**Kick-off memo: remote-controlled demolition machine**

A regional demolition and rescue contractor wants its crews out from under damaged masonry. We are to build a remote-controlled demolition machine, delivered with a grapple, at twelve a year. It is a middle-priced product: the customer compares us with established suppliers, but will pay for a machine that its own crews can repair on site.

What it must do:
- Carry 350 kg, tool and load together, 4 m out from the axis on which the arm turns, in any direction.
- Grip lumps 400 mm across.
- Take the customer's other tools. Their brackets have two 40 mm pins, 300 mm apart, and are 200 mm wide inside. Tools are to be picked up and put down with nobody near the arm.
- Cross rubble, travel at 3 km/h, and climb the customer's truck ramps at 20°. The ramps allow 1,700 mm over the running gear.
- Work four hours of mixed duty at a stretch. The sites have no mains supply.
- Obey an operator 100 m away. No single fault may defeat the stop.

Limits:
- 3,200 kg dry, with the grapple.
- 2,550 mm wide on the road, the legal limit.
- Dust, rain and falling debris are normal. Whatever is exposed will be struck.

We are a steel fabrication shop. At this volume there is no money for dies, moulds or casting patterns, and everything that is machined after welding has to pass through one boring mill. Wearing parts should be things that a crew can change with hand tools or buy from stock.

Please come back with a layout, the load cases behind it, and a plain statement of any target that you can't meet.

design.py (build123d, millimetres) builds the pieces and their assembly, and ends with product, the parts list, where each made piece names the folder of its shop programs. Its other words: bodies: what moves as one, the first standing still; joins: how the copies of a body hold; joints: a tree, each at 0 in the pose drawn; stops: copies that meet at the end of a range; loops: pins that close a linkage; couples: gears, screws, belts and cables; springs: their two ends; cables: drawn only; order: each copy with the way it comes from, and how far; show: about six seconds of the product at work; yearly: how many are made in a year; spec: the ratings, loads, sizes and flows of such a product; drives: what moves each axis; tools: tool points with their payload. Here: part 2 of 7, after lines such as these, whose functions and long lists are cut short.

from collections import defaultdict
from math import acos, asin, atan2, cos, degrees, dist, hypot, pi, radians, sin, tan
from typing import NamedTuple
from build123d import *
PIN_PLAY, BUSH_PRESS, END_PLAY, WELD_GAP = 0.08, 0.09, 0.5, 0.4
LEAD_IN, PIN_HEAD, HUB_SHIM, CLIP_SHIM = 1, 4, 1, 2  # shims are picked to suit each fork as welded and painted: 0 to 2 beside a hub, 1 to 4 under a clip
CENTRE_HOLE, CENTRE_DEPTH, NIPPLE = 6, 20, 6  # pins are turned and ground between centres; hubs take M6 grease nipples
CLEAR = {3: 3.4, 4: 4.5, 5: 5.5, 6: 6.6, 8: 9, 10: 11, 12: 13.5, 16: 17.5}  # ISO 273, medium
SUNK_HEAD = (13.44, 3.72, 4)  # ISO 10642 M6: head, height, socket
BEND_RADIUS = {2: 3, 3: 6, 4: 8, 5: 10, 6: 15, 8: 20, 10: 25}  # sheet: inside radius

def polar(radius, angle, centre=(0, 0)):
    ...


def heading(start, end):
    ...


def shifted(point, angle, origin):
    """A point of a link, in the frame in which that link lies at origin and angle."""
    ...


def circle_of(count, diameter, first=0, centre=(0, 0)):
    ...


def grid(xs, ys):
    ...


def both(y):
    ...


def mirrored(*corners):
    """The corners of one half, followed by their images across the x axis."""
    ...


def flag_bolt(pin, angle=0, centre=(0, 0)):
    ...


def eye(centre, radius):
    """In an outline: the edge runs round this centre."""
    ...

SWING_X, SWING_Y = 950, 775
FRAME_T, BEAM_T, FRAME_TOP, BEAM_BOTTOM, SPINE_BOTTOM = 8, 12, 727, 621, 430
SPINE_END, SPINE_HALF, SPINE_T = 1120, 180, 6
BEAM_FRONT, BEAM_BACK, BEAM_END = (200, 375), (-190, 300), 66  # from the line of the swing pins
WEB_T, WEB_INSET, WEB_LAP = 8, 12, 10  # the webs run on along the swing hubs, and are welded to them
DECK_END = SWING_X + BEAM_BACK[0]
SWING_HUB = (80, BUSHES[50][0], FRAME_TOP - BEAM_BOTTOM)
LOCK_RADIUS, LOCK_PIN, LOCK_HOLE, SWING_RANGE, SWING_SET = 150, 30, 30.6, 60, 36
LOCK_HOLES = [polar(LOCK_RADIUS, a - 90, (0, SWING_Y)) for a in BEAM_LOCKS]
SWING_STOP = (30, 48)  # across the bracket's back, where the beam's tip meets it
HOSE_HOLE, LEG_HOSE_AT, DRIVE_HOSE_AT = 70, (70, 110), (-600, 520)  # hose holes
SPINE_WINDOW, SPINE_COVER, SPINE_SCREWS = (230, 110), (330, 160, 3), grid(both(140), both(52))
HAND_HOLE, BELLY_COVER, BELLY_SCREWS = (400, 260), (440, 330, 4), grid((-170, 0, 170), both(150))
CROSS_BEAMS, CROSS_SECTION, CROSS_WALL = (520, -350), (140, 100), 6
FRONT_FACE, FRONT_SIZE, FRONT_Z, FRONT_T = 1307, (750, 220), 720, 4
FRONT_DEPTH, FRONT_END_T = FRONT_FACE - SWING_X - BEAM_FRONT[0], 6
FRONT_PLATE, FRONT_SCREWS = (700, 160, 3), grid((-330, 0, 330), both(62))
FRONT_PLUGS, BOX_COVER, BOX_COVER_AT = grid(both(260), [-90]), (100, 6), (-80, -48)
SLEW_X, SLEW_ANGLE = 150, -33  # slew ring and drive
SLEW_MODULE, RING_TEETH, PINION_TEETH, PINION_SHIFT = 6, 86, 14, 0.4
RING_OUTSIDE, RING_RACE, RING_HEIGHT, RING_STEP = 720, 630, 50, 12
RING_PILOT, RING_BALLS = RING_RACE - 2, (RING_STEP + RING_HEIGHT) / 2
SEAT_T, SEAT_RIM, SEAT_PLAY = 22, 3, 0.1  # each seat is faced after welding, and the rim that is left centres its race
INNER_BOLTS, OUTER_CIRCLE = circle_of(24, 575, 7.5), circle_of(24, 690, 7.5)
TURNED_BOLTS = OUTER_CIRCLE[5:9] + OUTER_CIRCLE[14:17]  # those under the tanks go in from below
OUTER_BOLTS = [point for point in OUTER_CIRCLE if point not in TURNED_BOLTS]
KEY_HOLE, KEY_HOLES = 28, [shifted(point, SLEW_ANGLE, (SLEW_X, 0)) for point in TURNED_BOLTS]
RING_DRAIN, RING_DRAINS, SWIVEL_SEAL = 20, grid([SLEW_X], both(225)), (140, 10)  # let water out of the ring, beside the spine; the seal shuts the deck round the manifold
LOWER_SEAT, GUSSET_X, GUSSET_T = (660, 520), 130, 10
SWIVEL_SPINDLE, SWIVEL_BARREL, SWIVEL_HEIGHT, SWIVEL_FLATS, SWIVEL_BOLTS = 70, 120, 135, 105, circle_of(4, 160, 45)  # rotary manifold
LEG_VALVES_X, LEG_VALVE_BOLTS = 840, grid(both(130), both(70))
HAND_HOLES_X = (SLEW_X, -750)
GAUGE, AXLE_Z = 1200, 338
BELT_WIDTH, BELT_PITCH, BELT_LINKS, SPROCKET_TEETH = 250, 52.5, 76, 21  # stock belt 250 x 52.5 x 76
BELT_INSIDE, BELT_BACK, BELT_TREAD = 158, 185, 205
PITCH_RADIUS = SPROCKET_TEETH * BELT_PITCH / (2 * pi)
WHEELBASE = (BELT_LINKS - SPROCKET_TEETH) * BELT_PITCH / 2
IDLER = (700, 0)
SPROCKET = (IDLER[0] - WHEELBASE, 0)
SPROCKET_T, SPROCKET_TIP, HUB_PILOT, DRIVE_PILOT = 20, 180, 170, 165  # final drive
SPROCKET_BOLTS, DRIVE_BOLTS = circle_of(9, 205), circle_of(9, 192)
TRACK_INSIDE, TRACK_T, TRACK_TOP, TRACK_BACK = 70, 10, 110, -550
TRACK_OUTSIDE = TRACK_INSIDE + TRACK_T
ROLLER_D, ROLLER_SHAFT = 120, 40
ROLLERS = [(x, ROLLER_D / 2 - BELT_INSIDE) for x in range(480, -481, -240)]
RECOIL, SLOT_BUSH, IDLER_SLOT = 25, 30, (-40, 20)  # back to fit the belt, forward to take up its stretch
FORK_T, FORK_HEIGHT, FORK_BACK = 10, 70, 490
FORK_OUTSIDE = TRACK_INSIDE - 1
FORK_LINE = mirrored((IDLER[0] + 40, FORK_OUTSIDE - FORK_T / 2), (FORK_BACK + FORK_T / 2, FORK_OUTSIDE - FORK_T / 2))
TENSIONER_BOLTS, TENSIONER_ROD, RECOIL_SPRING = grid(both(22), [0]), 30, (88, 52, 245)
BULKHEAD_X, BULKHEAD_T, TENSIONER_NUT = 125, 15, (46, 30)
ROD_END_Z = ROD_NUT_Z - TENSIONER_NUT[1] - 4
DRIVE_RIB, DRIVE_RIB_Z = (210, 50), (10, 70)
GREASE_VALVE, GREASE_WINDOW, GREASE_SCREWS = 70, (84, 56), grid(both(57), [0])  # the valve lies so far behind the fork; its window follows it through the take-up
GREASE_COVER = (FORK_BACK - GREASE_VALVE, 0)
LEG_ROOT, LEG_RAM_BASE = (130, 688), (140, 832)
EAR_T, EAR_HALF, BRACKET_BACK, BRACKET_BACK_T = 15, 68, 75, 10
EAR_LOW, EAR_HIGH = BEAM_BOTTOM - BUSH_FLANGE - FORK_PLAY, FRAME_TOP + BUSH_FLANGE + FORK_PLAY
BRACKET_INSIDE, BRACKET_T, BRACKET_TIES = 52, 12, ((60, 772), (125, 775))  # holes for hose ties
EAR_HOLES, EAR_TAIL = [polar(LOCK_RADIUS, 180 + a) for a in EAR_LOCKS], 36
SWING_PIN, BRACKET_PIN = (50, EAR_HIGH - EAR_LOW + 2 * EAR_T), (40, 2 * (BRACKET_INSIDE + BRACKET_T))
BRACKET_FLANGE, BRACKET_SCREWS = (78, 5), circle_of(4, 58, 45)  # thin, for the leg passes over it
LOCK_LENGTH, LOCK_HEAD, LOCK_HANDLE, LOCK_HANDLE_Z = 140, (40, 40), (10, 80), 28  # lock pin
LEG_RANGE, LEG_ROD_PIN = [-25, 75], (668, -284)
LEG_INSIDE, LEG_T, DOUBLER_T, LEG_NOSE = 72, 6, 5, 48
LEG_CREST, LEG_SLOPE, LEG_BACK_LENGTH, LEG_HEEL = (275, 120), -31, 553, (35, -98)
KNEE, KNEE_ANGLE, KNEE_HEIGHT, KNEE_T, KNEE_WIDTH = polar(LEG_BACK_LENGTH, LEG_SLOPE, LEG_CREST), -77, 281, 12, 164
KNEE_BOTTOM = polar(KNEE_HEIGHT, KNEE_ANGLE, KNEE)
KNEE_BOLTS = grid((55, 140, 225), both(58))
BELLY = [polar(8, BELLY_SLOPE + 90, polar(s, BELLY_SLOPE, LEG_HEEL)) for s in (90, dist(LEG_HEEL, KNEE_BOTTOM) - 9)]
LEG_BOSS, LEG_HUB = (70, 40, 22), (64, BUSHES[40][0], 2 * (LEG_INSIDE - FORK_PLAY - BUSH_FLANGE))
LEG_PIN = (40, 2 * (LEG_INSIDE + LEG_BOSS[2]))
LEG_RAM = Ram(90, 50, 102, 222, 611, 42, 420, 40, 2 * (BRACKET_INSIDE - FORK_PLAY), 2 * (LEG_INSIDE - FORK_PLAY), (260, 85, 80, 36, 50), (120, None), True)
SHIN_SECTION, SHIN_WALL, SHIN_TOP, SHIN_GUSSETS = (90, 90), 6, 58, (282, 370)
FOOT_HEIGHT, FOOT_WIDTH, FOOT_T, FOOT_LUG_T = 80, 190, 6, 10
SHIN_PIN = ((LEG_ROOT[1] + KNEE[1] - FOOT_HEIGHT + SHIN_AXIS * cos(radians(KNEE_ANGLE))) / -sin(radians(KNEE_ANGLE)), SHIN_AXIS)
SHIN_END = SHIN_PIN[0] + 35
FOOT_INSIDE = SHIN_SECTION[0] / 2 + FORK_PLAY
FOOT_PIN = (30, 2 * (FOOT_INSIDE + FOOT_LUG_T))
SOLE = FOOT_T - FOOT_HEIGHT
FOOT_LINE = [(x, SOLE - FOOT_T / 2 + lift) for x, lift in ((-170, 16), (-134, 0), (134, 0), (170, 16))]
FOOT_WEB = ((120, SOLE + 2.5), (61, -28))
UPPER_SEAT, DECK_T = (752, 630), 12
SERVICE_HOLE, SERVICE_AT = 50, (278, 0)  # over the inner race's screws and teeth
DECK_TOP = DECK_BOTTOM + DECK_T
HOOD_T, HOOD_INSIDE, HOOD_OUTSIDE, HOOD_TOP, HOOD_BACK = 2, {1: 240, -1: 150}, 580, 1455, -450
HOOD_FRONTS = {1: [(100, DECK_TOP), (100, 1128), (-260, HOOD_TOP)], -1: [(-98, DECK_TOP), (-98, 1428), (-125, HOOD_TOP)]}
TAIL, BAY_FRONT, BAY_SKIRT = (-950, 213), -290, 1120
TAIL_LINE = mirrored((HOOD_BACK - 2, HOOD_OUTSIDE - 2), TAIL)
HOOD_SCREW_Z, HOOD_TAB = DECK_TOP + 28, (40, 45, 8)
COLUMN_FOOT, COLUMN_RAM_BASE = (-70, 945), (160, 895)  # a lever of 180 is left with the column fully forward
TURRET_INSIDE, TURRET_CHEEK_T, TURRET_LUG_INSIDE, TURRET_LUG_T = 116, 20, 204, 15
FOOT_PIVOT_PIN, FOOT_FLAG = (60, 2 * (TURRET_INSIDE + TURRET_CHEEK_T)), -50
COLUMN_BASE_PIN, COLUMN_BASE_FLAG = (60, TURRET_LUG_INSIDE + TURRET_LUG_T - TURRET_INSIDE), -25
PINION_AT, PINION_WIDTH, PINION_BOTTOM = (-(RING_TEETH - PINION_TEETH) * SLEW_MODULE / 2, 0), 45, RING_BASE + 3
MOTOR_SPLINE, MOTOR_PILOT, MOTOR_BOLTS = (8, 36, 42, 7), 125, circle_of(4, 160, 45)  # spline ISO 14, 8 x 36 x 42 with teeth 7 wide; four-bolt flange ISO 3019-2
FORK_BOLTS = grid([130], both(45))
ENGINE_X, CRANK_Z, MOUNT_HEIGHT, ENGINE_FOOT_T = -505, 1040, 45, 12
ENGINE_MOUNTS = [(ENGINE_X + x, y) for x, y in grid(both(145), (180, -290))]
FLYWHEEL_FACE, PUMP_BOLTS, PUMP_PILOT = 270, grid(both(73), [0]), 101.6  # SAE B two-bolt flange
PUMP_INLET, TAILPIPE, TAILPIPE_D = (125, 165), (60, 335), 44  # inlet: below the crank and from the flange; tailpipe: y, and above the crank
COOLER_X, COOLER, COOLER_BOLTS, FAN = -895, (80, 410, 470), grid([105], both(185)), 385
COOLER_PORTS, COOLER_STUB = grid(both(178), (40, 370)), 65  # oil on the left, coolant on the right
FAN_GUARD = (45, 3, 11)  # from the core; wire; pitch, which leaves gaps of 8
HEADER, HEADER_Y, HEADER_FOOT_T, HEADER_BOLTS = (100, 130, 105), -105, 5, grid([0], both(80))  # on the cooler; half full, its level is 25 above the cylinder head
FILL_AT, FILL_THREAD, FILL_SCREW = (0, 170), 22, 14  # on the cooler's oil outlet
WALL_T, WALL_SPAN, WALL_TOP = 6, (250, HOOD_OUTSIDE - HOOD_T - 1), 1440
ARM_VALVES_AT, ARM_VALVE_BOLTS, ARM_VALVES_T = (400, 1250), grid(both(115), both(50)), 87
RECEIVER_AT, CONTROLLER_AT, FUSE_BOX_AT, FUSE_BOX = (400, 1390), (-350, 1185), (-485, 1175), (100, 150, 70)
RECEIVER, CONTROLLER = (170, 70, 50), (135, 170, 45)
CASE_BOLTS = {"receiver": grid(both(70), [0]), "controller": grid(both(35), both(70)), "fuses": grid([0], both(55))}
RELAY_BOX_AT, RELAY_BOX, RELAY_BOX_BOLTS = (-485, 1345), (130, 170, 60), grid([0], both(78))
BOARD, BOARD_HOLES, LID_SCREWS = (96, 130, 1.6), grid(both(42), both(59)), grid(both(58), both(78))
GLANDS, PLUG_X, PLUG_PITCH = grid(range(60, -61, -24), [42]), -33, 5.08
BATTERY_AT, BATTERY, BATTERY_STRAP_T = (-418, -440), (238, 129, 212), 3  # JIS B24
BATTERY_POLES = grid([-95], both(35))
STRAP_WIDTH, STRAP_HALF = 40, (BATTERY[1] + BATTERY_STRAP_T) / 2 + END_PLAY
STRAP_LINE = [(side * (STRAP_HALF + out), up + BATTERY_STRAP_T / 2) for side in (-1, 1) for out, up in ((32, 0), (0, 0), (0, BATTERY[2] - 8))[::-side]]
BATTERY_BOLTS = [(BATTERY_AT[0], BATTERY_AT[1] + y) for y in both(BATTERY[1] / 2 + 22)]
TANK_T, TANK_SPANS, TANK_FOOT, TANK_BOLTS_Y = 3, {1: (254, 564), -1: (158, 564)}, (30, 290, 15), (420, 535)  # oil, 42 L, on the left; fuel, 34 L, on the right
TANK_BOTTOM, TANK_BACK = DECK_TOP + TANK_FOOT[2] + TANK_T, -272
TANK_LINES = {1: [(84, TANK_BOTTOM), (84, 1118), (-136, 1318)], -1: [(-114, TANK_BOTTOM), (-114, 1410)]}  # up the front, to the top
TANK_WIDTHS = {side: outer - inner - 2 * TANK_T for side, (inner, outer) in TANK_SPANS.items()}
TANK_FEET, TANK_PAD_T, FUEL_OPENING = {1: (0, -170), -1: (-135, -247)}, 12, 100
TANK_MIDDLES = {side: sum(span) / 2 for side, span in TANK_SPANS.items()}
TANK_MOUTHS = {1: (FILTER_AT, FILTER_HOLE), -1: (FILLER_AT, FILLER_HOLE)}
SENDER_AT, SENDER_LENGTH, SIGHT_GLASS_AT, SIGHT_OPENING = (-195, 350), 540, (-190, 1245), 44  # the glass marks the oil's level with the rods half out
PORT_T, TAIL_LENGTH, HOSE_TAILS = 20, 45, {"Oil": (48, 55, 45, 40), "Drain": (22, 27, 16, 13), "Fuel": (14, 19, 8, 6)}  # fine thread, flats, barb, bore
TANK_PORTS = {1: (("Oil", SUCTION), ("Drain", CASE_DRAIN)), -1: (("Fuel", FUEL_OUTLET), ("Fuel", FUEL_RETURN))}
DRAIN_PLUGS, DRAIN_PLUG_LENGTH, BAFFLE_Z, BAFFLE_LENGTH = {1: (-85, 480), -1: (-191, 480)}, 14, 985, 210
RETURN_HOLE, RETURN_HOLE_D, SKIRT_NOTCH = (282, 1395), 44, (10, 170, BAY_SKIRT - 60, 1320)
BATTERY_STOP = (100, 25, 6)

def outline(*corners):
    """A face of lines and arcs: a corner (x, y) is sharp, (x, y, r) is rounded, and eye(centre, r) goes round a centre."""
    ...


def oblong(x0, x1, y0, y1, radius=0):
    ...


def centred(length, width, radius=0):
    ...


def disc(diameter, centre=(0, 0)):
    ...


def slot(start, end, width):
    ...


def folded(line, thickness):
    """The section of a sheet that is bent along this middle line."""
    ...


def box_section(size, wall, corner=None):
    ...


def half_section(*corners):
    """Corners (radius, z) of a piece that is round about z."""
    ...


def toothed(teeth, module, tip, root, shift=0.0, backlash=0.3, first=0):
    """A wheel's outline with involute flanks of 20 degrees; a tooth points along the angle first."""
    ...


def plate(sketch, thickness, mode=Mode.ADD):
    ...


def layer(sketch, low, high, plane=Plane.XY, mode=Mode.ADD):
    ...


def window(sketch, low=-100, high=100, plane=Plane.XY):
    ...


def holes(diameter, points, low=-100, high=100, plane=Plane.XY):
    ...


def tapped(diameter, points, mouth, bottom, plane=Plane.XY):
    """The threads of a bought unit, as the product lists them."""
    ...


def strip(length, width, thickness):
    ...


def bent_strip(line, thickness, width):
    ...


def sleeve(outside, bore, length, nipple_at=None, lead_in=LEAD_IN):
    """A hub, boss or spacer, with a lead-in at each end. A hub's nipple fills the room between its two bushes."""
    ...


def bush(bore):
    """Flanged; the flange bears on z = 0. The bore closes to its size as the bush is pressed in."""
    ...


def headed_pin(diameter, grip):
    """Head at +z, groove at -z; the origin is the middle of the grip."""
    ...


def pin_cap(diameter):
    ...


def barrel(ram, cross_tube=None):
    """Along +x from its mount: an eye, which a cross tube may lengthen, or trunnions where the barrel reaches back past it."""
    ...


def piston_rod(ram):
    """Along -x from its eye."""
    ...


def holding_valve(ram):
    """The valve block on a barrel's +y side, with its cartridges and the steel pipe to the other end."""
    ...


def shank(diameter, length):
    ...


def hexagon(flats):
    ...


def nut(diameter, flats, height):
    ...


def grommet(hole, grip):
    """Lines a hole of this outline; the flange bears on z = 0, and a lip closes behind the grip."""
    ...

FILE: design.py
def make_pin_cap_60():
    return pin_cap(60)


def make_bush_40():
    return bush(40)


def make_bush_50():
    return bush(50)


def make_bush_60():
    return bush(60)


# ================================================================ Frame
def make_spine_floor():
    """The bottom of the frame's central box, with hand holes."""
    with BuildPart() as piece:
        plate(centred(2 * SPINE_END, 2 * (SPINE_HALF - SPINE_T)), SPINE_T)
        for x in (*HAND_HOLES_X, LEG_VALVES_X):
            window(Pos(x, 0) * centred(*HAND_HOLE, 40))
            holes(6, [(x + a, b) for a, b in BELLY_SCREWS])
        holes(KEY_HOLE, [point for point in KEY_HOLES if abs(point[1]) < SPINE_HALF])
    return piece.part


def make_belly_cover():
    """Keeps rubble from the hoses and valves in the spine."""
    with BuildPart() as piece:
        plate(centred(*BELLY_COVER[:2], 20), BELLY_COVER[2])
        holes(CLEAR[6], BELLY_SCREWS)
    return piece.part


def make_valve_tray():
    """Comes down with the leg valve bank on it"""
    with BuildPart() as piece:
        plate(centred(*BELLY_COVER[:2], 20), BELLY_COVER[2])
        holes(CLEAR[6], BELLY_SCREWS)
        holes(CLEAR[10], LEG_VALVE_BOLTS)
    return piece.part


def make_spine_side():
    """A wall of the central box, stepped down under the outrigger beams."""
    top = FRAME_TOP - FRAME_T
    with BuildPart() as piece:
        plate(outline((-SPINE_END, SPINE_BOTTOM), (SPINE_END, SPINE_BOTTOM), (SPINE_END, BEAM_BOTTOM), (DECK_END, BEAM_BOTTOM), (DECK_END, top),
                      (-DECK_END, top), (-DECK_END, BEAM_BOTTOM), (-SPINE_END, BEAM_BOTTOM)), SPINE_T)
        holes(HOSE_HOLE, [DRIVE_HOSE_AT])
    return piece.part


def make_spine_end():
    with BuildPart() as piece:
        plate(centred(2 * SPINE_HALF, BEAM_BOTTOM - SPINE_BOTTOM), FRAME_T)
        window(centred(*SPINE_WINDOW, 20))
        holes(8, SPINE_SCREWS)
    return piece.part


def make_spine_cover():
    with BuildPart() as piece:
        plate(centred(*SPINE_COVER[:2], 8), SPINE_COVER[2])
        holes(CLEAR[8], SPINE_SCREWS)
    return piece.part


def make_frame_deck():
    """The top of the central box, widened under the slew ring."""
    wide = RING_OUTSIDE / 2 + 10
    with BuildPart() as piece:
        plate(outline(*mirrored((DECK_END, SPINE_HALF + 10), (SLEW_X + 360, SPINE_HALF + 10, 40), (SLEW_X + 170, wide, 60), (SLEW_X - 170, wide, 60),
                                (SLEW_X - 360, SPINE_HALF + 10, 40), (-DECK_END, SPINE_HALF + 10))), FRAME_T)
        holes(SWIVEL_BARREL + 1, [(SLEW_X, 0)])
        holes(8, [(SLEW_X + x, y) for x, y in SWIVEL_BOLTS])
        holes(KEY_HOLE, KEY_HOLES)
        holes(RING_DRAIN, RING_DRAINS)
    return piece.part


def make_frame_gusset():
    """Carries the deck under the slew ring."""
    with BuildPart() as piece:
        plate(outline((0, 0), (135, 0), (135, -25), (20, -220), (0, -220)), GUSSET_T)
    return piece.part


def ring_seat(size, pilot, threaded, plain=()):
    """Its back is welded down on z = 0."""
    with BuildPart() as piece:
        layer(disc(size[0]), 0, SEAT_T + SEAT_RIM)
        holes(size[1], [(0, 0)])
        holes(pilot + SEAT_PLAY, [(0, 0)], SEAT_T)
        holes(16, threaded)
        if plain:
            holes(CLEAR[16], plain)
        holes(CLEAR[6], circle_of(6, (size[0] + pilot) / 2))  # to clamp it while it is faced
    return piece.part


def make_lower_ring_seat():
    return ring_seat(LOWER_SEAT, RING_PILOT, INNER_BOLTS)


def make_beam_plate():
    """Top or bottom of an outrigger beam. Two flats on each tip end the leg's swing, and the holes behind them take its lock pin."""
    tip = (0, SWING_Y)
    outer = [shifted((BRACKET_BACK, -y), 90 - SWING_RANGE, tip) for y in reversed(SWING_STOP)]
    inner = [shifted((BRACKET_BACK, y), 90, tip) for y in SWING_STOP]
    with BuildPart() as piece:
        plate(outline(*mirrored(BEAM_FRONT, *outer, eye(tip, BEAM_END), *inner, BEAM_BACK)), BEAM_T)
        holes(SWING_HUB[0] + WELD_GAP, grid([0], both(SWING_Y)))
        holes(LOCK_HOLE, [(x, side * y) for x, y in LOCK_HOLES for side in (1, -1)])
        holes(HOSE_HOLE, grid([LEG_HOSE_AT[0]], both(LEG_HOSE_AT[1])))
    return piece.part


def beam_web(corner, side):
    """From hub to hub, bent under a corner of the beam plate."""
    bend, tip, radius = (corner[0] - side * WEB_INSET, corner[1] - 5), (0, SWING_Y), (SWING_HUB[0] + WEB_T) / 2
    way, run = heading(bend, tip) - side * degrees(asin(radius / dist(bend, tip))), (dist(bend, tip) ** 2 - radius ** 2) ** 0.5
    return bent_strip(mirrored(polar(run + WEB_LAP, way, bend), bend), WEB_T, FRAME_TOP - BEAM_BOTTOM - 2 * BEAM_T)


def make_outer_beam_web():
    return beam_web(BEAM_FRONT, 1)


def make_inner_beam_web():
    return beam_web(BEAM_BACK, -1)


def make_swing_hub():
    return sleeve(*SWING_HUB, nipple_at=0)


def make_beam_grommet():
    return grommet(disc(HOSE_HOLE), FRAME_TOP - BEAM_BOTTOM)


def make_wall_grommet():
    return grommet(disc(HOSE_HOLE), SPINE_T)


def make_cross_beam():
    """Joins the two track frames under the spine."""
    half = GAUGE / 2 - TRACK_OUTSIDE
    with BuildPart() as piece:
        layer(box_section(CROSS_SECTION, CROSS_WALL), -half, half, Plane.YZ)
        holes(8, [(0, 0)], -CROSS_SECTION[1] / 2, 0)  # vent
    return piece.part


def make_front_box():
    """The channel that stands ahead of the front beam."""
    x, z = -FRONT_T / 2, (FRONT_SIZE[1] - FRONT_T) / 2
    with BuildPart() as piece:
        plate(folded(mirrored((-FRONT_DEPTH, z), (x, z)), FRONT_T), FRONT_SIZE[0] - 2 * FRONT_END_T)
        holes(CLEAR[8], [(z, y) for y, z in FRONT_SCREWS + FRONT_PLUGS], -10, 10, Plane.YZ)
    return piece.part


def make_front_box_end():
    """Straddles the beam."""
    half, back = FRONT_SIZE[1] / 2, -FRONT_DEPTH - 60
    with BuildPart() as piece:
        plate(outline((0, -half, 8), (0, half, 8), (-FRONT_DEPTH, half), (back, FRAME_TOP - FRONT_Z + 12), (back, -half)), FRONT_END_T)
        window(oblong(back - 1, -FRONT_DEPTH, BEAM_BOTTOM - FRONT_Z, FRAME_TOP - FRONT_Z))
        holes(CLEAR[12], [BOX_COVER_AT])
        holes(30, [polar(29, -90, BOX_COVER_AT)])
    return piece.part


def make_box_cover():
    """Shuts the front box's drain."""
    with BuildPart() as piece:
        plate(disc(BOX_COVER[0]), BOX_COVER[1])
        holes(CLEAR[12], [(0, 0)])
    return piece.part


def make_front_plate():
    with BuildPart() as piece:
        plate(centred(*FRONT_PLATE[:2], 5), FRONT_PLATE[2])
        holes(CLEAR[8], FRONT_SCREWS)
    return piece.part


def make_slew_ring_inner_race():
    pitch, r = RING_TEETH * SLEW_MODULE / 2, RING_PILOT / 2
    with BuildPart() as piece:
        revolve(half_section((200, 0), (r - LEAD_IN, 0), (r, LEAD_IN), (r, RING_BALLS - 10), (r + 10, RING_BALLS), (r, RING_BALLS + 10), (r, RING_HEIGHT), (200, RING_HEIGHT)), Axis.Z)
        window(toothed(RING_TEETH, SLEW_MODULE, pitch + (1.25 + PINION_SHIFT) * SLEW_MODULE, pitch - (1 - PINION_SHIFT) * SLEW_MODULE + 0.5, PINION_SHIFT, -0.5, 180 + SLEW_ANGLE))
        holes(CLEAR[16], INNER_BOLTS)
    return piece.part


RACE_NIPPLES = [Plane(Rot(0, 0, angle) * Pos(RING_OUTSIDE / 2, 0, RING_BALLS) * Rot(0, 90, 0)) for angle in range(45, 360, 90)]


def make_slew_ring_outer_race():
    r, outside, top = RING_PILOT / 2 + 0.1, RING_OUTSIDE / 2, RING_STEP + RING_HEIGHT
    with BuildPart() as piece:
        revolve(half_section((r, RING_STEP), (outside, RING_STEP), (outside, top - LEAD_IN), (outside - LEAD_IN, top), (r, top), (r, RING_BALLS + 10), (r + 10, RING_BALLS), (r, RING_BALLS - 10)), Axis.Z)
        holes(16, OUTER_BOLTS)
        holes(CLEAR[16], TURNED_BOLTS)
        for plane in RACE_NIPPLES:
            holes(NIPPLE, [(0, 0)], -10, 1, plane)
    return piece.part


def make_manifold_spindle():
    """The fixed part: port block below the deck, flange, spindle and the slip ring's core."""
    r = SWIVEL_SPINDLE / 2
    with BuildPart() as piece:
        revolve(half_section((0, -110), (SWIVEL_BARREL / 2, -110), (SWIVEL_BARREL / 2, 0), (95, 0), (95, 15), (r, 15), (r, 120), (r + 8, 120), (r + 8, 128), (15, 128), (15, 163), (0, 163)), Axis.Z)
        holes(CLEAR[8], SWIVEL_BOLTS, 0, 20)
    return piece.part


def make_manifold_barrel():
    """Turns with the turret, by its two flats; the slip ring's case is its top."""
    r, outside = SWIVEL_SPINDLE / 2 + 0.05, SWIVEL_BARREL / 2
    with BuildPart() as piece:
        revolve(half_section((r, 15.2), (outside, 15.2), (outside, SWIVEL_HEIGHT), (35, SWIVEL_HEIGHT), (35, 172), (0, 172), (0, 164), (15.2, 164), (15.2, 129), (r + 9, 129), (r + 9, 119.8), (r, 119.8)), Axis.Z)
        for side in (1, -1):
            window(Pos(0, side * (SWIVEL_FLATS / 2 + 10)) * centred(100, 20), DECK_TOP - FRAME_TOP - 1, 140)
    return piece.part


def make_leg_valve_bank():
    with BuildPart() as piece:
        layer(centred(300, 170, 5), 0, 90)
        for x in range(-100, 101, 40):
            layer(disc(34, (x, 60)), -120, 120, Plane.XZ)
        holes(10, LEG_VALVE_BOLTS, 0, 20)
    return piece.part


# ================================================================ Tracks
def track_side(*tail):
    """Nose with the idler's slot, and a lug for each roller; tail closes the outline at the rear."""
    lugs = [corner for x, z in ROLLERS for corner in ((x + 55, z + 40, 10), (x + 50, z - 38, 22), (x - 50, z - 38, 22), (x - 55, z + 40, 10))]
    plate(outline((560, TRACK_TOP, 60), (IDLER[0] + 65, 45, 30), (IDLER[0] + 65, -45, 30), *lugs, *tail), TRACK_T)
    window(slot(*((IDLER[0] + x, 0) for x in IDLER_SLOT), SLOT_BUSH + 0.8))
    holes(CLEAR[16], ROLLERS)


def make_outer_track_plate():
    with BuildPart() as piece:
        track_side((TRACK_BACK, -50, 8), (TRACK_BACK, TRACK_TOP, 15))
        window(Pos(*GREASE_COVER) * centred(*GREASE_WINDOW, 20))
        holes(8, [(GREASE_COVER[0] + x, GREASE_COVER[1] + y) for x, y in GREASE_SCREWS])
    return piece.part


def make_inner_track_plate():
    """Runs on to carry the final drive."""
    with BuildPart() as piece:
        track_side((-620, -65, 15), eye(SPROCKET, 122), (TRACK_BACK, TRACK_TOP))
        holes(DRIVE_PILOT + 0.3, [SPROCKET])
        holes(CLEAR[12], [(SPROCKET[0] + x, y) for x, y in DRIVE_BOLTS])
    return piece.part


def make_drive_rib():
    """Stiffens the inner plate from the cross beam to the final drive."""
    length, depth = DRIVE_RIB
    with BuildPart() as piece:
        plate(outline((0, 0), (0, depth), (45 - length, depth, 20), (-length, 12), (-length, 0)), TRACK_T)
    return piece.part


def make_track_top_plate():
    return strip(1020, 2 * TRACK_INSIDE, FRAME_T)


def make_spring_bulkhead():
    with BuildPart() as piece:
        plate(oblong(-TRACK_INSIDE, TRACK_INSIDE, -50, TRACK_TOP - FRAME_T), BULKHEAD_T)
        holes(TENSIONER_ROD + 2, [(0, 0)])
    return piece.part


def make_grease_cover():
    with BuildPart() as piece:
        plate(centred(142, 76, 12), 3)
        holes(CLEAR[8], GREASE_SCREWS)
    return piece.part


def make_idler_fork():
    with BuildPart() as piece:
        plate(folded(FORK_LINE, FORK_T), FORK_HEIGHT)
        holes(CLEAR[16], [IDLER], plane=Plane.XZ)
        holes(CLEAR[10], [(z, y) for y, z in TENSIONER_BOLTS], FORK_BACK - 1, FORK_BACK + 10, Plane.YZ)
    return piece.part


def make_slot_bush():
    """Guides the idler in the track plate's slot."""
    return sleeve(SLOT_BUSH, CLEAR[16], TRACK_T + 2)


def make_tensioner():
    """Grease pushes its ram out to tighten the belt; its shoulder, inside the spring, ends the recoil."""
    seat, shoulder = BULKHEAD_X + RECOIL_SPRING[2] - FORK_BACK, BULKHEAD_X + RECOIL - FORK_BACK
    with BuildPart() as piece:
        revolve(half_section((0, 0), (34, 0), (34, seat + 14), (45, seat + 14), (45, seat), (25, seat), (25, shoulder), (TENSIONER_ROD / 2, shoulder), (TENSIONER_ROD / 2, ROD_END_Z), (0, ROD_END_Z)), Axis.Z)
        layer(Pos(0, -GREASE_VALVE) * hexagon(17), -52, 52, Plane.XZ)
        holes(10, TENSIONER_BOLTS, -20, 0)
    return piece.part


def make_tensioner_nut():
    """Keeps the spring's preload off the belt."""
    return nut(TENSIONER_ROD, *TENSIONER_NUT)


def make_recoil_spring():
    """15 kN as fitted, 26 kN at full recoil."""
    outside, inside, length = RECOIL_SPRING
    with BuildPart() as piece:
        layer(disc(outside) - disc(inside), 0, length)
    return piece.part


def wheel_shaft(half):
    """Tapped at both ends, with a collar that locates its wheel."""
    r = ROLLER_SHAFT / 2
    with BuildPart() as piece:
        revolve(half_section(*mirrored((0, half), (r, half), (r, 10), (r + 5, 10))), Axis.Z)
        holes(16, [(0, 0)], half - 35, half)
        holes(16, [(0, 0)], -half, 35 - half)
    return piece.part


def wheel(*rim):
    r = ROLLER_SHAFT / 2 + 0.05
    with BuildPart() as piece:
        revolve(half_section(*mirrored((r + 5, 10.1), (r, 10.1), (r, rim[0][1]), *rim)), Axis.Z)
    return piece.part


def make_idler():
    half = FORK_OUTSIDE - FORK_T - 2
    return wheel((42, half), (48, 7), (BELT_INSIDE - 25, 7), (BELT_INSIDE - 20, 16), (BELT_INSIDE, 16))


def make_idler_shaft():
    return wheel_shaft(FORK_OUTSIDE - FORK_T)


def make_roller():
    return wheel((ROLLER_D / 2 - 3, TRACK_INSIDE - 3), (ROLLER_D / 2, TRACK_INSIDE - 6), (ROLLER_D / 2, 44), (35, 41))


def make_roller_shaft():
    return wheel_shaft(TRACK_INSIDE)


def shaft_threads(half):
    return tapped(16, [(0, 0)], half, half - 35) + tapped(16, [(0, 0)], -half, 35 - half)


def make_drive_motor():
    y = -TRACK_INSIDE
    with BuildPart() as piece:
        revolve(half_section((0, -148), (70, -148), (DRIVE_PILOT / 2, -135), (DRIVE_PILOT / 2, y), (108, y), (108, y + 24), (90, y + 24), (90, -35), (50, -35), (50, 50), (60, 50), (60, 70), (0, 70)), Axis.Z)
        holes(12, DRIVE_BOLTS, y, y + 24)
    return piece.part


def make_drive_hub():
    y, r = -SPROCKET_T / 2, HUB_PILOT / 2
    with BuildPart() as piece:
        revolve(half_section((50.05, -34), (118, -34), (118, y), (r, y), (r, 115), (r - 12, 128), (0, 128), (0, 71), (61, 71), (61, 49.9), (50.05, 49.9)), Axis.Z)
        holes(12, SPROCKET_BOLTS, -34, y)
    return piece.part


def make_sprocket():
    """Its teeth enter the belt's windows."""
    flanks = ((BELT_INSIDE, -4.8), (SPROCKET_TIP, -1.8), (SPROCKET_TIP, 1.8), (BELT_INSIDE, 4.8))
    with BuildPart() as piece:
        plate(outline(*((*polar(r, 90 + k * 360 / SPROCKET_TEETH + a), 3) for k in range(SPROCKET_TEETH) for r, a in flanks)), SPROCKET_T)
        holes(HUB_PILOT + 0.3, [(0, 0)])
        holes(CLEAR[12], SPROCKET_BOLTS)
    return piece.part


def belt_link(number):
    """The frame of a link, counted from the top of the sprocket round the rear: at its wheel's centre line, z outward."""
    turn, run = pi * PITCH_RADIUS, number * BELT_PITCH
    for start, way in ((SPROCKET, 1), (IDLER, -1)):
        if run <= turn + WHEELBASE:
            angle = 90 - 90 * way + degrees(min(run, turn) / PITCH_RADIUS)
            return Pos(start[0] + way * max(run - turn, 0), 0, 0) * Rot(0, -angle, 0)
        run -= turn + WHEELBASE


def make_track_belt():
    half = BELT_WIDTH / 2
    with BuildPart() as lugs:
        for side in (1, -1):
            corners = ((-38, 15), (30, 15), (34, 55), (62, half), (-4, half), (-32, 55))
            extrude(Pos(0, 0, BELT_BACK - 12) * outline(*((x - 12, side * y) for x, y in corners)), BELT_TREAD - BELT_BACK + 12, taper=14)
    with BuildPart() as horns:
        for y in both(29):
            layer(outline((-16, BELT_INSIDE + 5), (16, BELT_INSIDE + 5), (8, BELT_INSIDE - 24), (-8, BELT_INSIDE - 24)), y - 9, y + 9, Plane.XZ)
    with BuildPart() as piece:
        layer(slot(SPROCKET, IDLER, 2 * BELT_BACK) - slot(SPROCKET, IDLER, 2 * BELT_INSIDE), -half - 1, half + 1, Plane.XZ)
        with Locations(*(belt_link(k) * Pos(0, 0, PITCH_RADIUS) for k in range(BELT_LINKS))):
            Box(30, SPROCKET_T + 4, 60, mode=Mode.SUBTRACT)
        add([belt_link(k) * lugs.solids()[k % 2] for k in range(BELT_LINKS)] + [belt_link(k + 0.5) * horn for k in range(0, BELT_LINKS, 2) for horn in horns.solids()])
    return piece.part


# ================================================================ Legs
def make_upper_ear():
    """Holds the top of the swing pin; its tail takes the lock pin."""
    front = BRACKET_BACK + BRACKET_BACK_T
    with BuildPart() as piece:
        plate(outline((front, -EAR_HALF), (front, EAR_HALF), (-45, EAR_HALF, 50), *(eye(point, EAR_TAIL) for point in EAR_HOLES), (10, -EAR_HALF, 60)), EAR_T)
        holes(SWING_PIN[0], [(0, 0)])
        holes(LOCK_HOLE, EAR_HOLES)
    return piece.part


def make_lower_ear():
    with BuildPart() as piece:
        plate(outline((150, EAR_HALF, 8), (30, EAR_HALF, 30), eye((0, 0), 50), (30, -EAR_HALF, 30), (150, -EAR_HALF, 8)), EAR_T)
        holes(SWING_PIN[0], [(0, 0)])
    return piece.part


def make_bracket_back():
    return strip(2 * BRACKET_INSIDE, EAR_HIGH - EAR_LOW, BRACKET_BACK_T)


def make_bracket_cheek():
    """Carries the leg's root hub and, above it, the cylinder's pin."""
    step, over = BRACKET_BACK + BRACKET_BACK_T, EAR_HIGH + EAR_T
    with BuildPart() as piece:
        plate(outline((BRACKET_BACK, EAR_LOW), (150, EAR_LOW), (200, 660, 50), (200, 800, 100), eye(LEG_RAM_BASE, 52), (0, over + 8), (0, over),
                      (step, over), (step, EAR_HIGH), (BRACKET_BACK, EAR_HIGH)), BRACKET_T)
        holes(LEG_HUB[0] + WELD_GAP, [LEG_ROOT])
        holes(BRACKET_PIN[0], [LEG_RAM_BASE])
        holes(6, [shifted(point, 0, LEG_RAM_BASE) for point in BRACKET_SCREWS])
        holes(12, BRACKET_TIES)
    return piece.part


def make_leg_hub():
    return sleeve(*LEG_HUB, nipple_at=0)


def under_crest(depth, run):
    """A point so far below the leg's back, and so far along it."""
    return polar(depth, LEG_SLOPE - 90, polar(run, LEG_SLOPE, LEG_CREST))


def on_knee(depth):
    """The point of the knee flange that lies so far below the leg's back."""
    return polar(depth / sin(radians(LEG_SLOPE - KNEE_ANGLE)), KNEE_ANGLE, KNEE)


def leg_half():
    """A side with half of the back bent from it; the two halves meet in a seam."""
    bend, middle = BEND_RADIUS[LEG_T] + LEG_T, LEG_INSIDE + LEG_T / 2
    crest = Plane((*LEG_CREST, 0), (*polar(1, LEG_SLOPE + 90), 0), (*polar(1, LEG_SLOPE), 0))
    with BuildPart() as piece:
        layer(outline(eye((0, 0), LEG_NOSE), LEG_HEEL, KNEE_BOTTOM, on_knee(bend), under_crest(bend, 0)), LEG_INSIDE, LEG_INSIDE + LEG_T)
        layer(folded([(-bend - 1, middle), (-LEG_T / 2, middle), (-LEG_T / 2, 0)], LEG_T), 0, LEG_BACK_LENGTH, crest)
        holes(LEG_BOSS[0] + WELD_GAP, [(0, 0), LEG_ROD_PIN])
        holes(10, [(140, 55)])  # takes a tie, for transport
    return piece.part


def make_right_leg_half():
    return leg_half()


def make_left_leg_half():
    return mirror(leg_half(), Plane.XY)


def make_leg_belly():
    return strip(dist(*BELLY), 2 * LEG_INSIDE, LEG_T)


def make_root_doubler():
    """Stiffens the leg's side round the root pin; a fish tail spreads its load."""
    with BuildPart() as piece:
        plate(outline(eye((0, 0), LEG_NOSE - 5), (39, -94), (180, -155), (235, -10, 170), under_crest(40, 200), under_crest(27, 200), under_crest(27, 2)), DOUBLER_T)
        holes(LEG_BOSS[0] + WELD_GAP, [(0, 0)])
        holes(10, [(140, 55)])
        window(outline((75, -25, 6), (175, -72, 6), (215, 35, 6)))
    return piece.part


def make_knee_doubler():
    """Stiffens the leg's side round the rod pin."""
    back = lambda point: polar(7, KNEE_ANGLE - 90, point)
    with BuildPart() as piece:
        plate(outline(back(on_knee(32)), under_crest(27, 505), (640, -265, 190), (515, -288), (510, -300), back(polar(-9, KNEE_ANGLE, KNEE_BOTTOM))), DOUBLER_T)
        holes(LEG_BOSS[0] + WELD_GAP, [LEG_ROD_PIN])
    return piece.part


def make_leg_boss():
    return sleeve(*LEG_BOSS)

def make_knee_flange():
    with BuildPart() as piece:
        plate(outline(*mirrored((0, KNEE_WIDTH / 2, 20), (KNEE_HEIGHT + 6, KNEE_WIDTH / 2, 6))), KNEE_T)
        holes(12, KNEE_BOLTS)
    return piece.part


def make_shin_flange():
    with BuildPart() as piece:
        plate(outline(*mirrored((0, KNEE_WIDTH / 2, 20), (382, KNEE_WIDTH / 2, 10), (412, 50, 6))), KNEE_T)
        holes(CLEAR[12], KNEE_BOLTS)
    return piece.part


def make_shin_tube():
    """Mitred at the top, with a loose hole for the foot's pin."""
    half = SHIN_SECTION[1]
    with BuildPart() as piece:
        layer(box_section(SHIN_SECTION, SHIN_WALL), 0, SHIN_END, Plane.YZ)
        window(outline((SHIN_TOP - half, -half), (SHIN_TOP + half, half), (SHIN_TOP - half, half)), plane=Plane.XZ)
        holes(FOOT_PIN[0] + 2, [(SHIN_PIN[0], 0)], plane=Plane.XZ)
    return piece.part


def make_shin_cap():
    with BuildPart() as piece:
        plate(centred(120, SHIN_SECTION[0] - 4, 10), DOUBLER_T)
    return piece.part


def make_shin_gusset():
    with BuildPart() as piece:
        plate(outline((0, 0), (34, 0), (34, 10), (8, 76), (0, 76)), LEG_T)
    return piece.part


def make_foot_pad():
    """Turned up at toe and heel."""
    return bent_strip(FOOT_LINE, FOOT_T, FOOT_WIDTH)


def make_foot_lug():
    with BuildPart() as piece:
        plate(outline((-128, SOLE), (128, SOLE), (128, SOLE + 10), eye((0, 0), 32), (-128, SOLE + 10)), FOOT_LUG_T)
        holes(FOOT_PIN[0] + 0.4, [(0, 0)])
    return piece.part


def make_foot_web():
    return strip(dist(*FOOT_WEB), 2 * FOOT_INSIDE, FOOT_T)


def make_swing_pin():
    return headed_pin(*SWING_PIN)


def make_bracket_pin():
    """Countersunk screws in its flange keep it in, and keep it from turning."""
    (diameter, grip), (flange, t), c = BRACKET_PIN, BRACKET_FLANGE, LEAD_IN
    r, h, sink = (diameter - PIN_PLAY) / 2, grip / 2, (SUNK_HEAD[0] - CLEAR[6]) / 2
    with BuildPart() as piece:
        revolve(half_section((0, h + t), (flange / 2 - c, h + t), (flange / 2, h + t - c), (flange / 2, h), (r, h), (r, -h), (r - 2 * c, -h - 2 * c), (0, -h - 2 * c)), Axis.Z)
        holes(CLEAR[6], BRACKET_SCREWS)
        with Locations(*((*point, h + t - sink / 2) for point in BRACKET_SCREWS)):
            Cone(CLEAR[6] / 2, SUNK_HEAD[0] / 2, sink, mode=Mode.SUBTRACT)
        holes(CENTRE_HOLE, [(0, 0)], -h - 2 * c, CENTRE_DEPTH - h - 2 * c)
        holes(CENTRE_HOLE, [(0, 0)], h + t - CENTRE_DEPTH, h + t)
    return piece.part


def make_leg_pin():
    return headed_pin(*LEG_PIN)


def make_foot_pin():
    return headed_pin(*FOOT_PIN)


def make_swing_lock_pin():
    """Drops through the ear and both plates of the beam; its head rests on z = 0."""
    r, (head, height), c = LOCK_PIN / 2, LOCK_HEAD, LEAD_IN
    with BuildPart() as piece:
        revolve(half_section((0, height), (head / 2 - c, height), (head / 2, height - c), (head / 2, 0), (r, 0), (r, 8 - LOCK_LENGTH), (r - 3, -LOCK_LENGTH), (0, -LOCK_LENGTH)), Axis.Z)
        holes(LOCK_HANDLE[0], [(0, LOCK_HANDLE_Z)], plane=Plane.YZ)
    return piece.part


def make_leg_barrel():
    return barrel(LEG_RAM)


def make_leg_rod():
    return piston_rod(LEG_RAM)


def make_leg_valve():
    return holding_valve(LEG_RAM)


# ================================================================ Turret
def on_tail(run, side=1, inset=0):
    """A point of a slanted wall of the engine cover, so far inside its middle line."""
    x, y = polar(inset, heading(*TAIL_LINE[:2]) + 90, polar(run, heading(*TAIL_LINE[:2]), TAIL_LINE[0]))
    return x, side * y


def tail_plane(side):
    way = heading(*TAIL_LINE[:2])
    (x, y), (nx, ny) = polar(1, way), polar(1, way - 90)
    return Plane((*on_tail(0, side), 0), (x, side * y, 0), (nx, side * ny, 0))


def make_upper_ring_seat():
    return ring_seat(UPPER_SEAT, RING_OUTSIDE, *([(x, -y) for x, y in bolts] for bolts in (TURNED_BOLTS, OUTER_BOLTS)))


def make_turret_deck():
    """Carries column, tanks and power unit; the ring's bolt heads lie sunk in it."""
    left, right, wide = HOOD_FRONTS[1][0][0] + 1, HOOD_FRONTS[-1][0][0] + 1, HOOD_OUTSIDE
    with BuildPart() as piece:
        plate(outline((385, 165, 60), (170, 385, 60), (left, 385), (left, wide), (HOOD_BACK - 2, wide), (TAIL[0] - 1, TAIL[1] + 1), (TAIL[0] - 1, -TAIL[1] - 1),
                      (HOOD_BACK - 2, -wide), (right, -wide), (right, -385), (170, -385, 60), (385, -165, 60)), DECK_T)
        holes(KEY_HOLE, OUTER_CIRCLE)
        holes(SWIVEL_SEAL[0], [(0, 0)])
        holes(MOTOR_PILOT + SEAT_PLAY, [PINION_AT])
        holes(SERVICE_HOLE, [SERVICE_AT])
        window(Pos(ENGINE_X - 60, -50) * centred(190, 380, 40))  # to drain the sump
        holes(12, [(PINION_AT[0] + x, y) for x, y in MOTOR_BOLTS])
        holes(10, ENGINE_MOUNTS + FORK_BOLTS + [(COOLER_X + x, y) for x, y in COOLER_BOLTS])
        holes(8, BATTERY_BOLTS)
        holes(70, [(x, side * y) for side, (x, y) in DRAIN_PLUGS.items()])
        holes(CLEAR[10], [(x, side * y) for side in (1, -1) for x in TANK_FEET[side] for y in TANK_BOLTS_Y])
    return piece.part


def make_service_plug():
    with BuildPart() as piece:
        revolve(half_section((0, 3), (SERVICE_HOLE / 2 + 5, 3), (SERVICE_HOLE / 2 + 5, 0), (SERVICE_HOLE / 2, 0), (SERVICE_HOLE / 2, -DECK_T), (SERVICE_HOLE / 2 + 1.5, -DECK_T),
                             (SERVICE_HOLE / 2 - 1, -DECK_T - 4), (SERVICE_HOLE / 2 - 4, -DECK_T - 4), (SERVICE_HOLE / 2 - 4, 0), (0, 0)), Axis.Z)
    return piece.part


def make_manifold_seal():
    """Its lip is drawn free, 2.5 under the barrel's size."""
    (outside, width), r = SWIVEL_SEAL, SWIVEL_BARREL / 2
    with BuildPart() as piece:
        revolve(half_section((outside / 2, 0), (outside / 2, width), (r + 1, width), (r + 1, 5), (r - 1.25, 2), (r + 1, 0), (r + 4, 0), (r + 4, width - 3), (outside / 2 - 3, width - 3), (outside / 2 - 3, 0)), Axis.Z)
    return piece.part


def make_deck_rib():
    """Under the tail"""
    with BuildPart() as piece:
        plate(outline((-345, 0), (-900, 0), (-900, -15), (-420, -60), (-345, -60)), GUSSET_T)
    return piece.part


def make_turret_cheek():
    """Holds the column's foot and one end of a column cylinder's pin; both its ends stand over the slew ring."""
    with BuildPart() as piece:
        plate(outline((-295, DECK_TOP), (295, DECK_TOP), (295, DECK_TOP + 20), eye(COLUMN_RAM_BASE, 52), (60, 950, 150), eye(COLUMN_FOOT, 62), (-142, 915, 20), (-295, DECK_TOP + 25)), TURRET_CHEEK_T)
        holes(FOOT_PIVOT_PIN[0], [COLUMN_FOOT, COLUMN_RAM_BASE])
        holes(10, [flag_bolt(60, FOOT_FLAG, COLUMN_FOOT)])
    return piece.part


def make_turret_lug():
    with BuildPart() as piece:
        plate(outline((70, DECK_TOP), (248, DECK_TOP), (248, DECK_TOP + 20), eye(COLUMN_RAM_BASE, 52), (70, DECK_TOP + 20)), TURRET_LUG_T)
        holes(COLUMN_BASE_PIN[0], [COLUMN_RAM_BASE])
        holes(10, [flag_bolt(COLUMN_BASE_PIN[0], COLUMN_BASE_FLAG, COLUMN_RAM_BASE)])
    return piece.part


def make_turret_rib():
    with BuildPart() as piece:
        plate(outline((-TURRET_INSIDE, 0), (TURRET_INSIDE, 0), (TURRET_INSIDE, 55), (0, 30, 200), (-TURRET_INSIDE, 55)), DECK_T)
    return piece.part


def make_equipment_wall():
    """Stands inside each hood, drilled for the valves and the receiver on the left and the other electrics on the right, which are all screwed on from the engine's side"""
    with BuildPart() as piece:
        plate(oblong(*WALL_SPAN, DECK_TOP, WALL_TOP), WALL_T)
        for (y, z), bolts, size in ((ARM_VALVES_AT, ARM_VALVE_BOLTS, CLEAR[8]), (RECEIVER_AT, CASE_BOLTS["receiver"], 6),
                                    (CONTROLLER_AT, CASE_BOLTS["controller"], 6), (FUSE_BOX_AT, CASE_BOLTS["fuses"], 6), (RELAY_BOX_AT, RELAY_BOX_BOLTS, 6)):
            holes(size, [(abs(y) + a, z + b) for a, b in bolts])
        for kind, point in TANK_PORTS[1] + TANK_PORTS[-1]:
            holes(HOSE_TAILS[kind][1] + 21, [point])
        holes(RETURN_HOLE_D, [RETURN_HOLE])
    return piece.part


def make_hood_tab():
    width, height, thickness = HOOD_TAB
    foot = DECK_TOP - HOOD_SCREW_Z
    with BuildPart() as piece:
        plate(outline((-width / 2, foot), (width / 2, foot), (width / 2, foot + height, 6), (-width / 2, foot + height, 6)), thickness)
        holes(8, [(0, 0)])
    return piece.part


def make_torque_fork():
    """Turns the manifold's barrel by its flats"""
    with BuildPart() as piece:
        plate(outline(*mirrored((-30, SWIVEL_FLATS / 2 + 0.5), (-30, 85, 8), (155, 70, 15))) - outline(*mirrored((-40, SWIVEL_FLATS / 2 + 0.5), (66, SWIVEL_FLATS / 2 + 0.5, 20))), FRAME_T)
        holes(CLEAR[10], FORK_BOLTS)
    return piece.part


def make_slew_motor():
    with BuildPart() as piece:
        layer(disc(MOTOR_PILOT), -8, 0)
        layer(disc(80), -25, -8)
        layer(centred(142, 142, 14), 0, 18)
        layer(disc(112), 18, 130)
        layer(centred(96, 96, 14), 130, 240)
        holes(CLEAR[12], MOTOR_BOLTS, 0, 20)
        holes(50.1, [(0, 0)], -25, 60)
        holes(61, [(0, 0)], 39.9, 60.1)
    return piece.part


def spline_corners(tip, width):
    """The teeth of the motor's spline, run in to where their flanks meet."""
    count = MOTOR_SPLINE[0]
    tooth = (tip, -width / 2), (tip, width / 2), (width / 2 / tan(pi / count), width / 2)
    return [shifted(corner, k * 360 / count, (0, 0)) for k in range(count) for corner in tooth]


def make_slew_motor_shaft():
    (_, minor, major, width), end, shoulder = MOTOR_SPLINE, PINION_BOTTOM + 1 - DECK_TOP, PINION_BOTTOM + PINION_WIDTH - DECK_TOP
    with BuildPart() as piece:
        revolve(half_section((0, end), (minor / 2 - 0.01, end), (minor / 2 - 0.01, shoulder), (25, shoulder), (25, 40), (30, 40), (30, 60), (0, 60)), Axis.Z)
        layer(outline(*spline_corners(major / 2 - 0.3, width - 0.04)), end + LEAD_IN, shoulder)
        holes(12, [(0, 0)], end, end + 30)
    return piece.part


def make_slew_pinion():
    pitch = PINION_TEETH * SLEW_MODULE / 2
    root = pitch - (1.25 - PINION_SHIFT) * SLEW_MODULE
    with BuildPart() as piece:
        layer(toothed(PINION_TEETH, SLEW_MODULE, pitch + (1 + PINION_SHIFT) * SLEW_MODULE, root, PINION_SHIFT), 0, PINION_WIDTH)
        fillet([edge for edge in piece.edges().filter_by(Axis.Z) if hypot(edge.center().X, edge.center().Y) < root + 0.1], 0.36 * SLEW_MODULE)
        holes(MOTOR_SPLINE[1], [(0, 0)])
        window(outline(*spline_corners(MOTOR_SPLINE[2] / 2, MOTOR_SPLINE[3])))
    return piece.part


def make_pinion_washer():
    with BuildPart() as piece:
        plate(disc(60), SPINE_T)
        holes(CLEAR[12], [(0, 0)])
    return piece.part


# ================================================================ Power unit, tanks and electrics
def make_engine_mount():
    with BuildPart() as piece:
        revolve(half_section((0, 0), (30, 0), (30, 4), (24, MOUNT_HEIGHT / 2, 30), (30, MOUNT_HEIGHT - 4), (30, MOUNT_HEIGHT), (0, MOUNT_HEIGHT)), Axis.Z)
        shank(10, DECK_T)
        holes(10, [(0, 0)], MOUNT_HEIGHT - 16, MOUNT_HEIGHT)
    return piece.part


ALONG_CRANK = Plane(origin=(0, 0, 0), x_dir=(1, 0, 0), z_dir=(0, 1, 0))
POWER_PACK = "diesel power pack: 4 cylinders, 1.5 L turbo, 33 kW at 3000 rpm, lagged silencer, 12 V starter, glow plugs, speed actuator, 90 A alternator, SAE B pump drive"


def make_engine():
    """From the crank's axis: block, head, sump, flywheel housing, feet, pulleys, alternator and starter."""
    foot = DECK_TOP + MOUNT_HEIGHT - CRANK_Z
    with BuildPart() as piece:
        layer(outline((-125, -70), (125, -70), (125, 40), (85, 110), (85, 300), (-85, 300), (-85, 110), (-125, 40)), -190, 320, Plane.XZ)
        layer(oblong(-105, 105, -300, 130, 25), -170, -70)
        layer(oblong(-60, 60, -300, 170, 25), 300, 365)
        layer(disc(290), 190, FLYWHEEL_FACE - 40, ALONG_CRANK)
        layer(disc(190), FLYWHEEL_FACE - 40, FLYWHEEL_FACE, ALONG_CRANK)
        for y in {y for _, y in ENGINE_MOUNTS}:
            layer(Pos(0, y) * centred(340, 50, 15), foot, foot + ENGINE_FOOT_T)
            layer(Pos(0, y) * centred(240, 20), foot, -60)
        for centre, diameter, start, end in (((0, 0), 130, 320, 360), ((0, 190), 100, 320, 360), ((135, 150), 115, 130, 260), ((135, 150), 55, 260, 270),
                                             ((-135, 70), 85, -140, 40), ((100, 255), 60, -140, 270), ((-105, 250), 60, -140, 270), ((140, 20), 75, -40, 60)):
            layer(disc(diameter, centre), start, end, Plane.XZ)
        holes(CLEAR[10], [(x - ENGINE_X, y) for x, y in ENGINE_MOUNTS], foot, foot + ENGINE_FOOT_T)
        holes(PUMP_PILOT + 0.05, [(0, 0)], FLYWHEEL_FACE - 12, FLYWHEEL_FACE, ALONG_CRANK)
        holes(12, PUMP_BOLTS, FLYWHEEL_FACE - 25, FLYWHEEL_FACE, ALONG_CRANK)
    return piece.part


def make_silencer():
    """In its lagging; the tailpipe stands out through the cover."""
    with BuildPart() as piece:
        layer(disc(140, (-245, 300)), -130, 130, Plane.XZ)
        layer(disc(TAILPIPE_D + 16, (-60, 250)), -230, -135, Plane.YZ)
        layer(disc(TAILPIPE_D, TAILPIPE), TAIL[0] - 30 - ENGINE_X, -240, Plane.YZ)
        holes(TAILPIPE_D - 3, [TAILPIPE], TAIL[0] - 30 - ENGINE_X, -320, Plane.YZ)
    return piece.part


def make_air_cleaner():
    with BuildPart() as piece:
        layer(disc(130, (-75, -290)), 215, 395, ALONG_CRANK)
        layer(disc(50, (-50, -265)), 190, 215, ALONG_CRANK)
    return piece.part


def make_pump():
    with BuildPart() as piece:
        layer(disc(PUMP_PILOT), -10, 0)
        layer(outline(eye(PUMP_BOLTS[0], 16), eye((0, 1), 60), eye(PUMP_BOLTS[1], 16), eye((0, -1), 60)), 0, 14)
        layer(centred(116, 150, 25), 14, 195)
        layer(oblong(-30, 30, -110, -70, 5), 90, 185)
        layer(oblong(-30, 30, 70, PUMP_INLET[0] + 28, 8), PUMP_INLET[1] - 30, PUMP_INLET[1] + 30)
        layer(disc(HOSE_TAILS["Oil"][2], PUMP_INLET), 30, 60, Plane.YZ)
        holes(CLEAR[12], PUMP_BOLTS, 0, 14)
    return piece.part


def make_cooler():
    """Its fan blows the bay's air out through core and grille; a sponge frame seals the core to the cover, and a wire guard shuts the fan's ring."""
    depth, width, height = COOLER
    middle, face = (0, height / 2), depth / 2
    with BuildPart() as piece:
        layer(centred(depth, width, 8), 0, height)
        layer(Pos(*middle) * (centred(width, height) - centred(width - 30, height - 24)), TAIL[0] + HOOD_T / 2 - COOLER_X, 10 - face, Plane.YZ)
        layer(oblong(30, 122, -width / 2, width / 2, 8), 0, 6)
        layer(disc(FAN + 10, middle) - disc(FAN, middle), face, face + 45, Plane.YZ)
        layer(disc(110, middle), face, face + 60, Plane.YZ)
        for angle in range(0, 360, 60):
            layer(Pos(*middle) * Rot(0, 0, angle) * oblong(40, FAN / 2 - 8, -25, 25), face + 20, face + 24, Plane.YZ)
        for point in COOLER_PORTS:
            layer(disc(32, point), face, COOLER_STUB, Plane.YZ)
        out, wire, pitch = FAN_GUARD
        for diameter in range(FAN + wire, 120, -2 * pitch):
            layer(disc(diameter + wire, middle) - disc(diameter - wire, middle), face + out, face + out + wire, Plane.YZ)
        for angle in (45, 135):
            layer(Pos(*middle) * Rot(0, 0, angle) * centred(FAN + 8, 8), face + out, face + out + 2 * wire, Plane.YZ)
        holes(CLEAR[10], COOLER_BOLTS, 0, 6)
        holes(6, [(x, HEADER_Y + y) for x, y in HEADER_BOLTS], height - 14, height)
        holes(FILL_THREAD, [FILL_AT], height - FILL_SCREW - 3, height)
    return piece.part


def make_header_tank():
    """The coolant's highest point: head and cooler bleed into it, and it feeds the water pump's inlet."""
    length, width, height = HEADER
    with BuildPart() as piece:
        layer(Pos((length - COOLER[0]) / 2, 0) * centred(length, width, 15), 0, height)
        layer(slot(*HEADER_BOLTS, 24), 0, HEADER_FOOT_T)
        layer(disc(36), height, height + 8)
        layer(disc(54), height + 8, height + 22)
        holes(CLEAR[6], HEADER_BOLTS)
    return piece.part


def make_fill_coupling():
    """Oil is pumped in here, and reaches the tank through the return filter."""
    with BuildPart() as piece:
        layer(hexagon(27), 0, 14)
        layer(disc(20), 14, 40)
        layer(disc(26), 40, 52)
        shank(FILL_THREAD, FILL_SCREW)
    return piece.part


def make_arm_valve_bank():
    with BuildPart() as piece:
        layer(centred(270, 130, 5), 0, ARM_VALVES_T)
        for x in range(-108, 109, 36):
            layer(disc(32, (x, 45)), -95, 0, Plane.XZ)
        layer(disc(70, (-70, 0)), ARM_VALVES_T, 135)
        holes(CLEAR[8], ARM_VALVE_BOLTS)
    return piece.part


def sealed_case(length, width, height, bolts):
    with BuildPart() as piece:
        layer(centred(length, width, 8), 0, height)
        layer(centred(0.45 * length, 24, 4), height, height + 18)
        holes(CLEAR[6], bolts)
    return piece.part


def make_controller():
    return sealed_case(*CONTROLLER, CASE_BOLTS["controller"])


def make_receiver():
    return sealed_case(*RECEIVER, CASE_BOLTS["receiver"])


def make_fuse_box():
    """The isolator's knob faces the right hatch."""
    length, width, height = FUSE_BOX
    with BuildPart() as piece:
        layer(centred(length, width, 8), 0, height)
        layer(disc(44, (-25, height / 2)), length / 2, length / 2 + 12, Plane.YZ)
        layer(Pos(-25, height / 2) * centred(44, 10, 3), length / 2 + 12, length / 2 + 30, Plane.YZ)
        holes(CLEAR[6], CASE_BOLTS["fuses"])
    return piece.part


RELAY_CASE = "die-cast box 170 x 130 x 60, IP67, with clear sealed lid, bosses and six cable glands"


def make_relay_box():
    length, width, height = RELAY_BOX
    with BuildPart() as piece:
        layer(centred(length, width, 7), 0, height)
        window(centred(length - 6, width - 6, 4), 3, height)
        for points, diameter, top in ((RELAY_BOX_BOLTS, 13, height), (BOARD_HOLES, 8, 14), (LID_SCREWS, 12, height)):
            for point in points:
                layer(disc(diameter, point), 3, top)
        holes(CLEAR[6], RELAY_BOX_BOLTS)
        holes(3, BOARD_HOLES, 5, 14)
        holes(4, LID_SCREWS, height - 14, height)
        for point in GLANDS:
            layer(Pos(*point) * hexagon(18), -length / 2 - 16, -length / 2, Plane.YZ)
        holes(8.2, GLANDS, -length / 2 - 16, 5 - length / 2, Plane.YZ)
    return piece.part


def make_relay_box_lid():
    with BuildPart() as piece:
        layer(centred(*RELAY_BOX[:2], 7), 0, 3)
        holes(CLEAR[4], LID_SCREWS)
        holes(11, RELAY_BOX_BOLTS)  # the box's own screws lie outside its seal
    return piece.part


def make_relay_board():
    """The stop circuit: two channels, each with a force-guided relay that holds itself; in series they feed the dump valve and the fuel solenoid."""
    with BuildPart() as piece:
        layer(centred(*BOARD[:2]), 0, BOARD[2])
        holes(3.2, BOARD_HOLES)
    return piece.part


def make_battery():
    with BuildPart() as piece:
        layer(centred(*BATTERY[:2], 6), 0, BATTERY[2] - 8)
        fillet(piece.faces().sort_by(Axis.Z)[-1].edges(), 5.9)
        for point in BATTERY_POLES:
            layer(disc(16, point), BATTERY[2] - 8, BATTERY[2] + 6)
    return piece.part


def make_battery_stop():
    return strip(*BATTERY_STOP)


def make_battery_strap():
    with BuildPart() as piece:
        plate(folded(STRAP_LINE, BATTERY_STRAP_T), STRAP_WIDTH)
        holes(CLEAR[8], [(y - BATTERY_AT[1], 0) for _, y in BATTERY_BOLTS], -5, 5, Plane.XZ)
    return piece.part


def tank_shell(side):
    """Front and top; the fuel tank's takes the level sender too."""
    top, mouths = TANK_LINES[side][-1][1], [TANK_MOUTHS[side], *[(SENDER_AT, HOSE_TAILS["Drain"][0] + 2)] * (side < 0)]
    with BuildPart() as piece:
        plate(folded([*TANK_LINES[side], (TANK_BACK + TANK_T / 2, top)], TANK_T), TANK_WIDTHS[side])
        for (x, y), size in mouths:
            holes(size, [(x, side * (TANK_MIDDLES[side] - y))], -top - 5, 5 - top, Plane.XZ)
    return piece.part
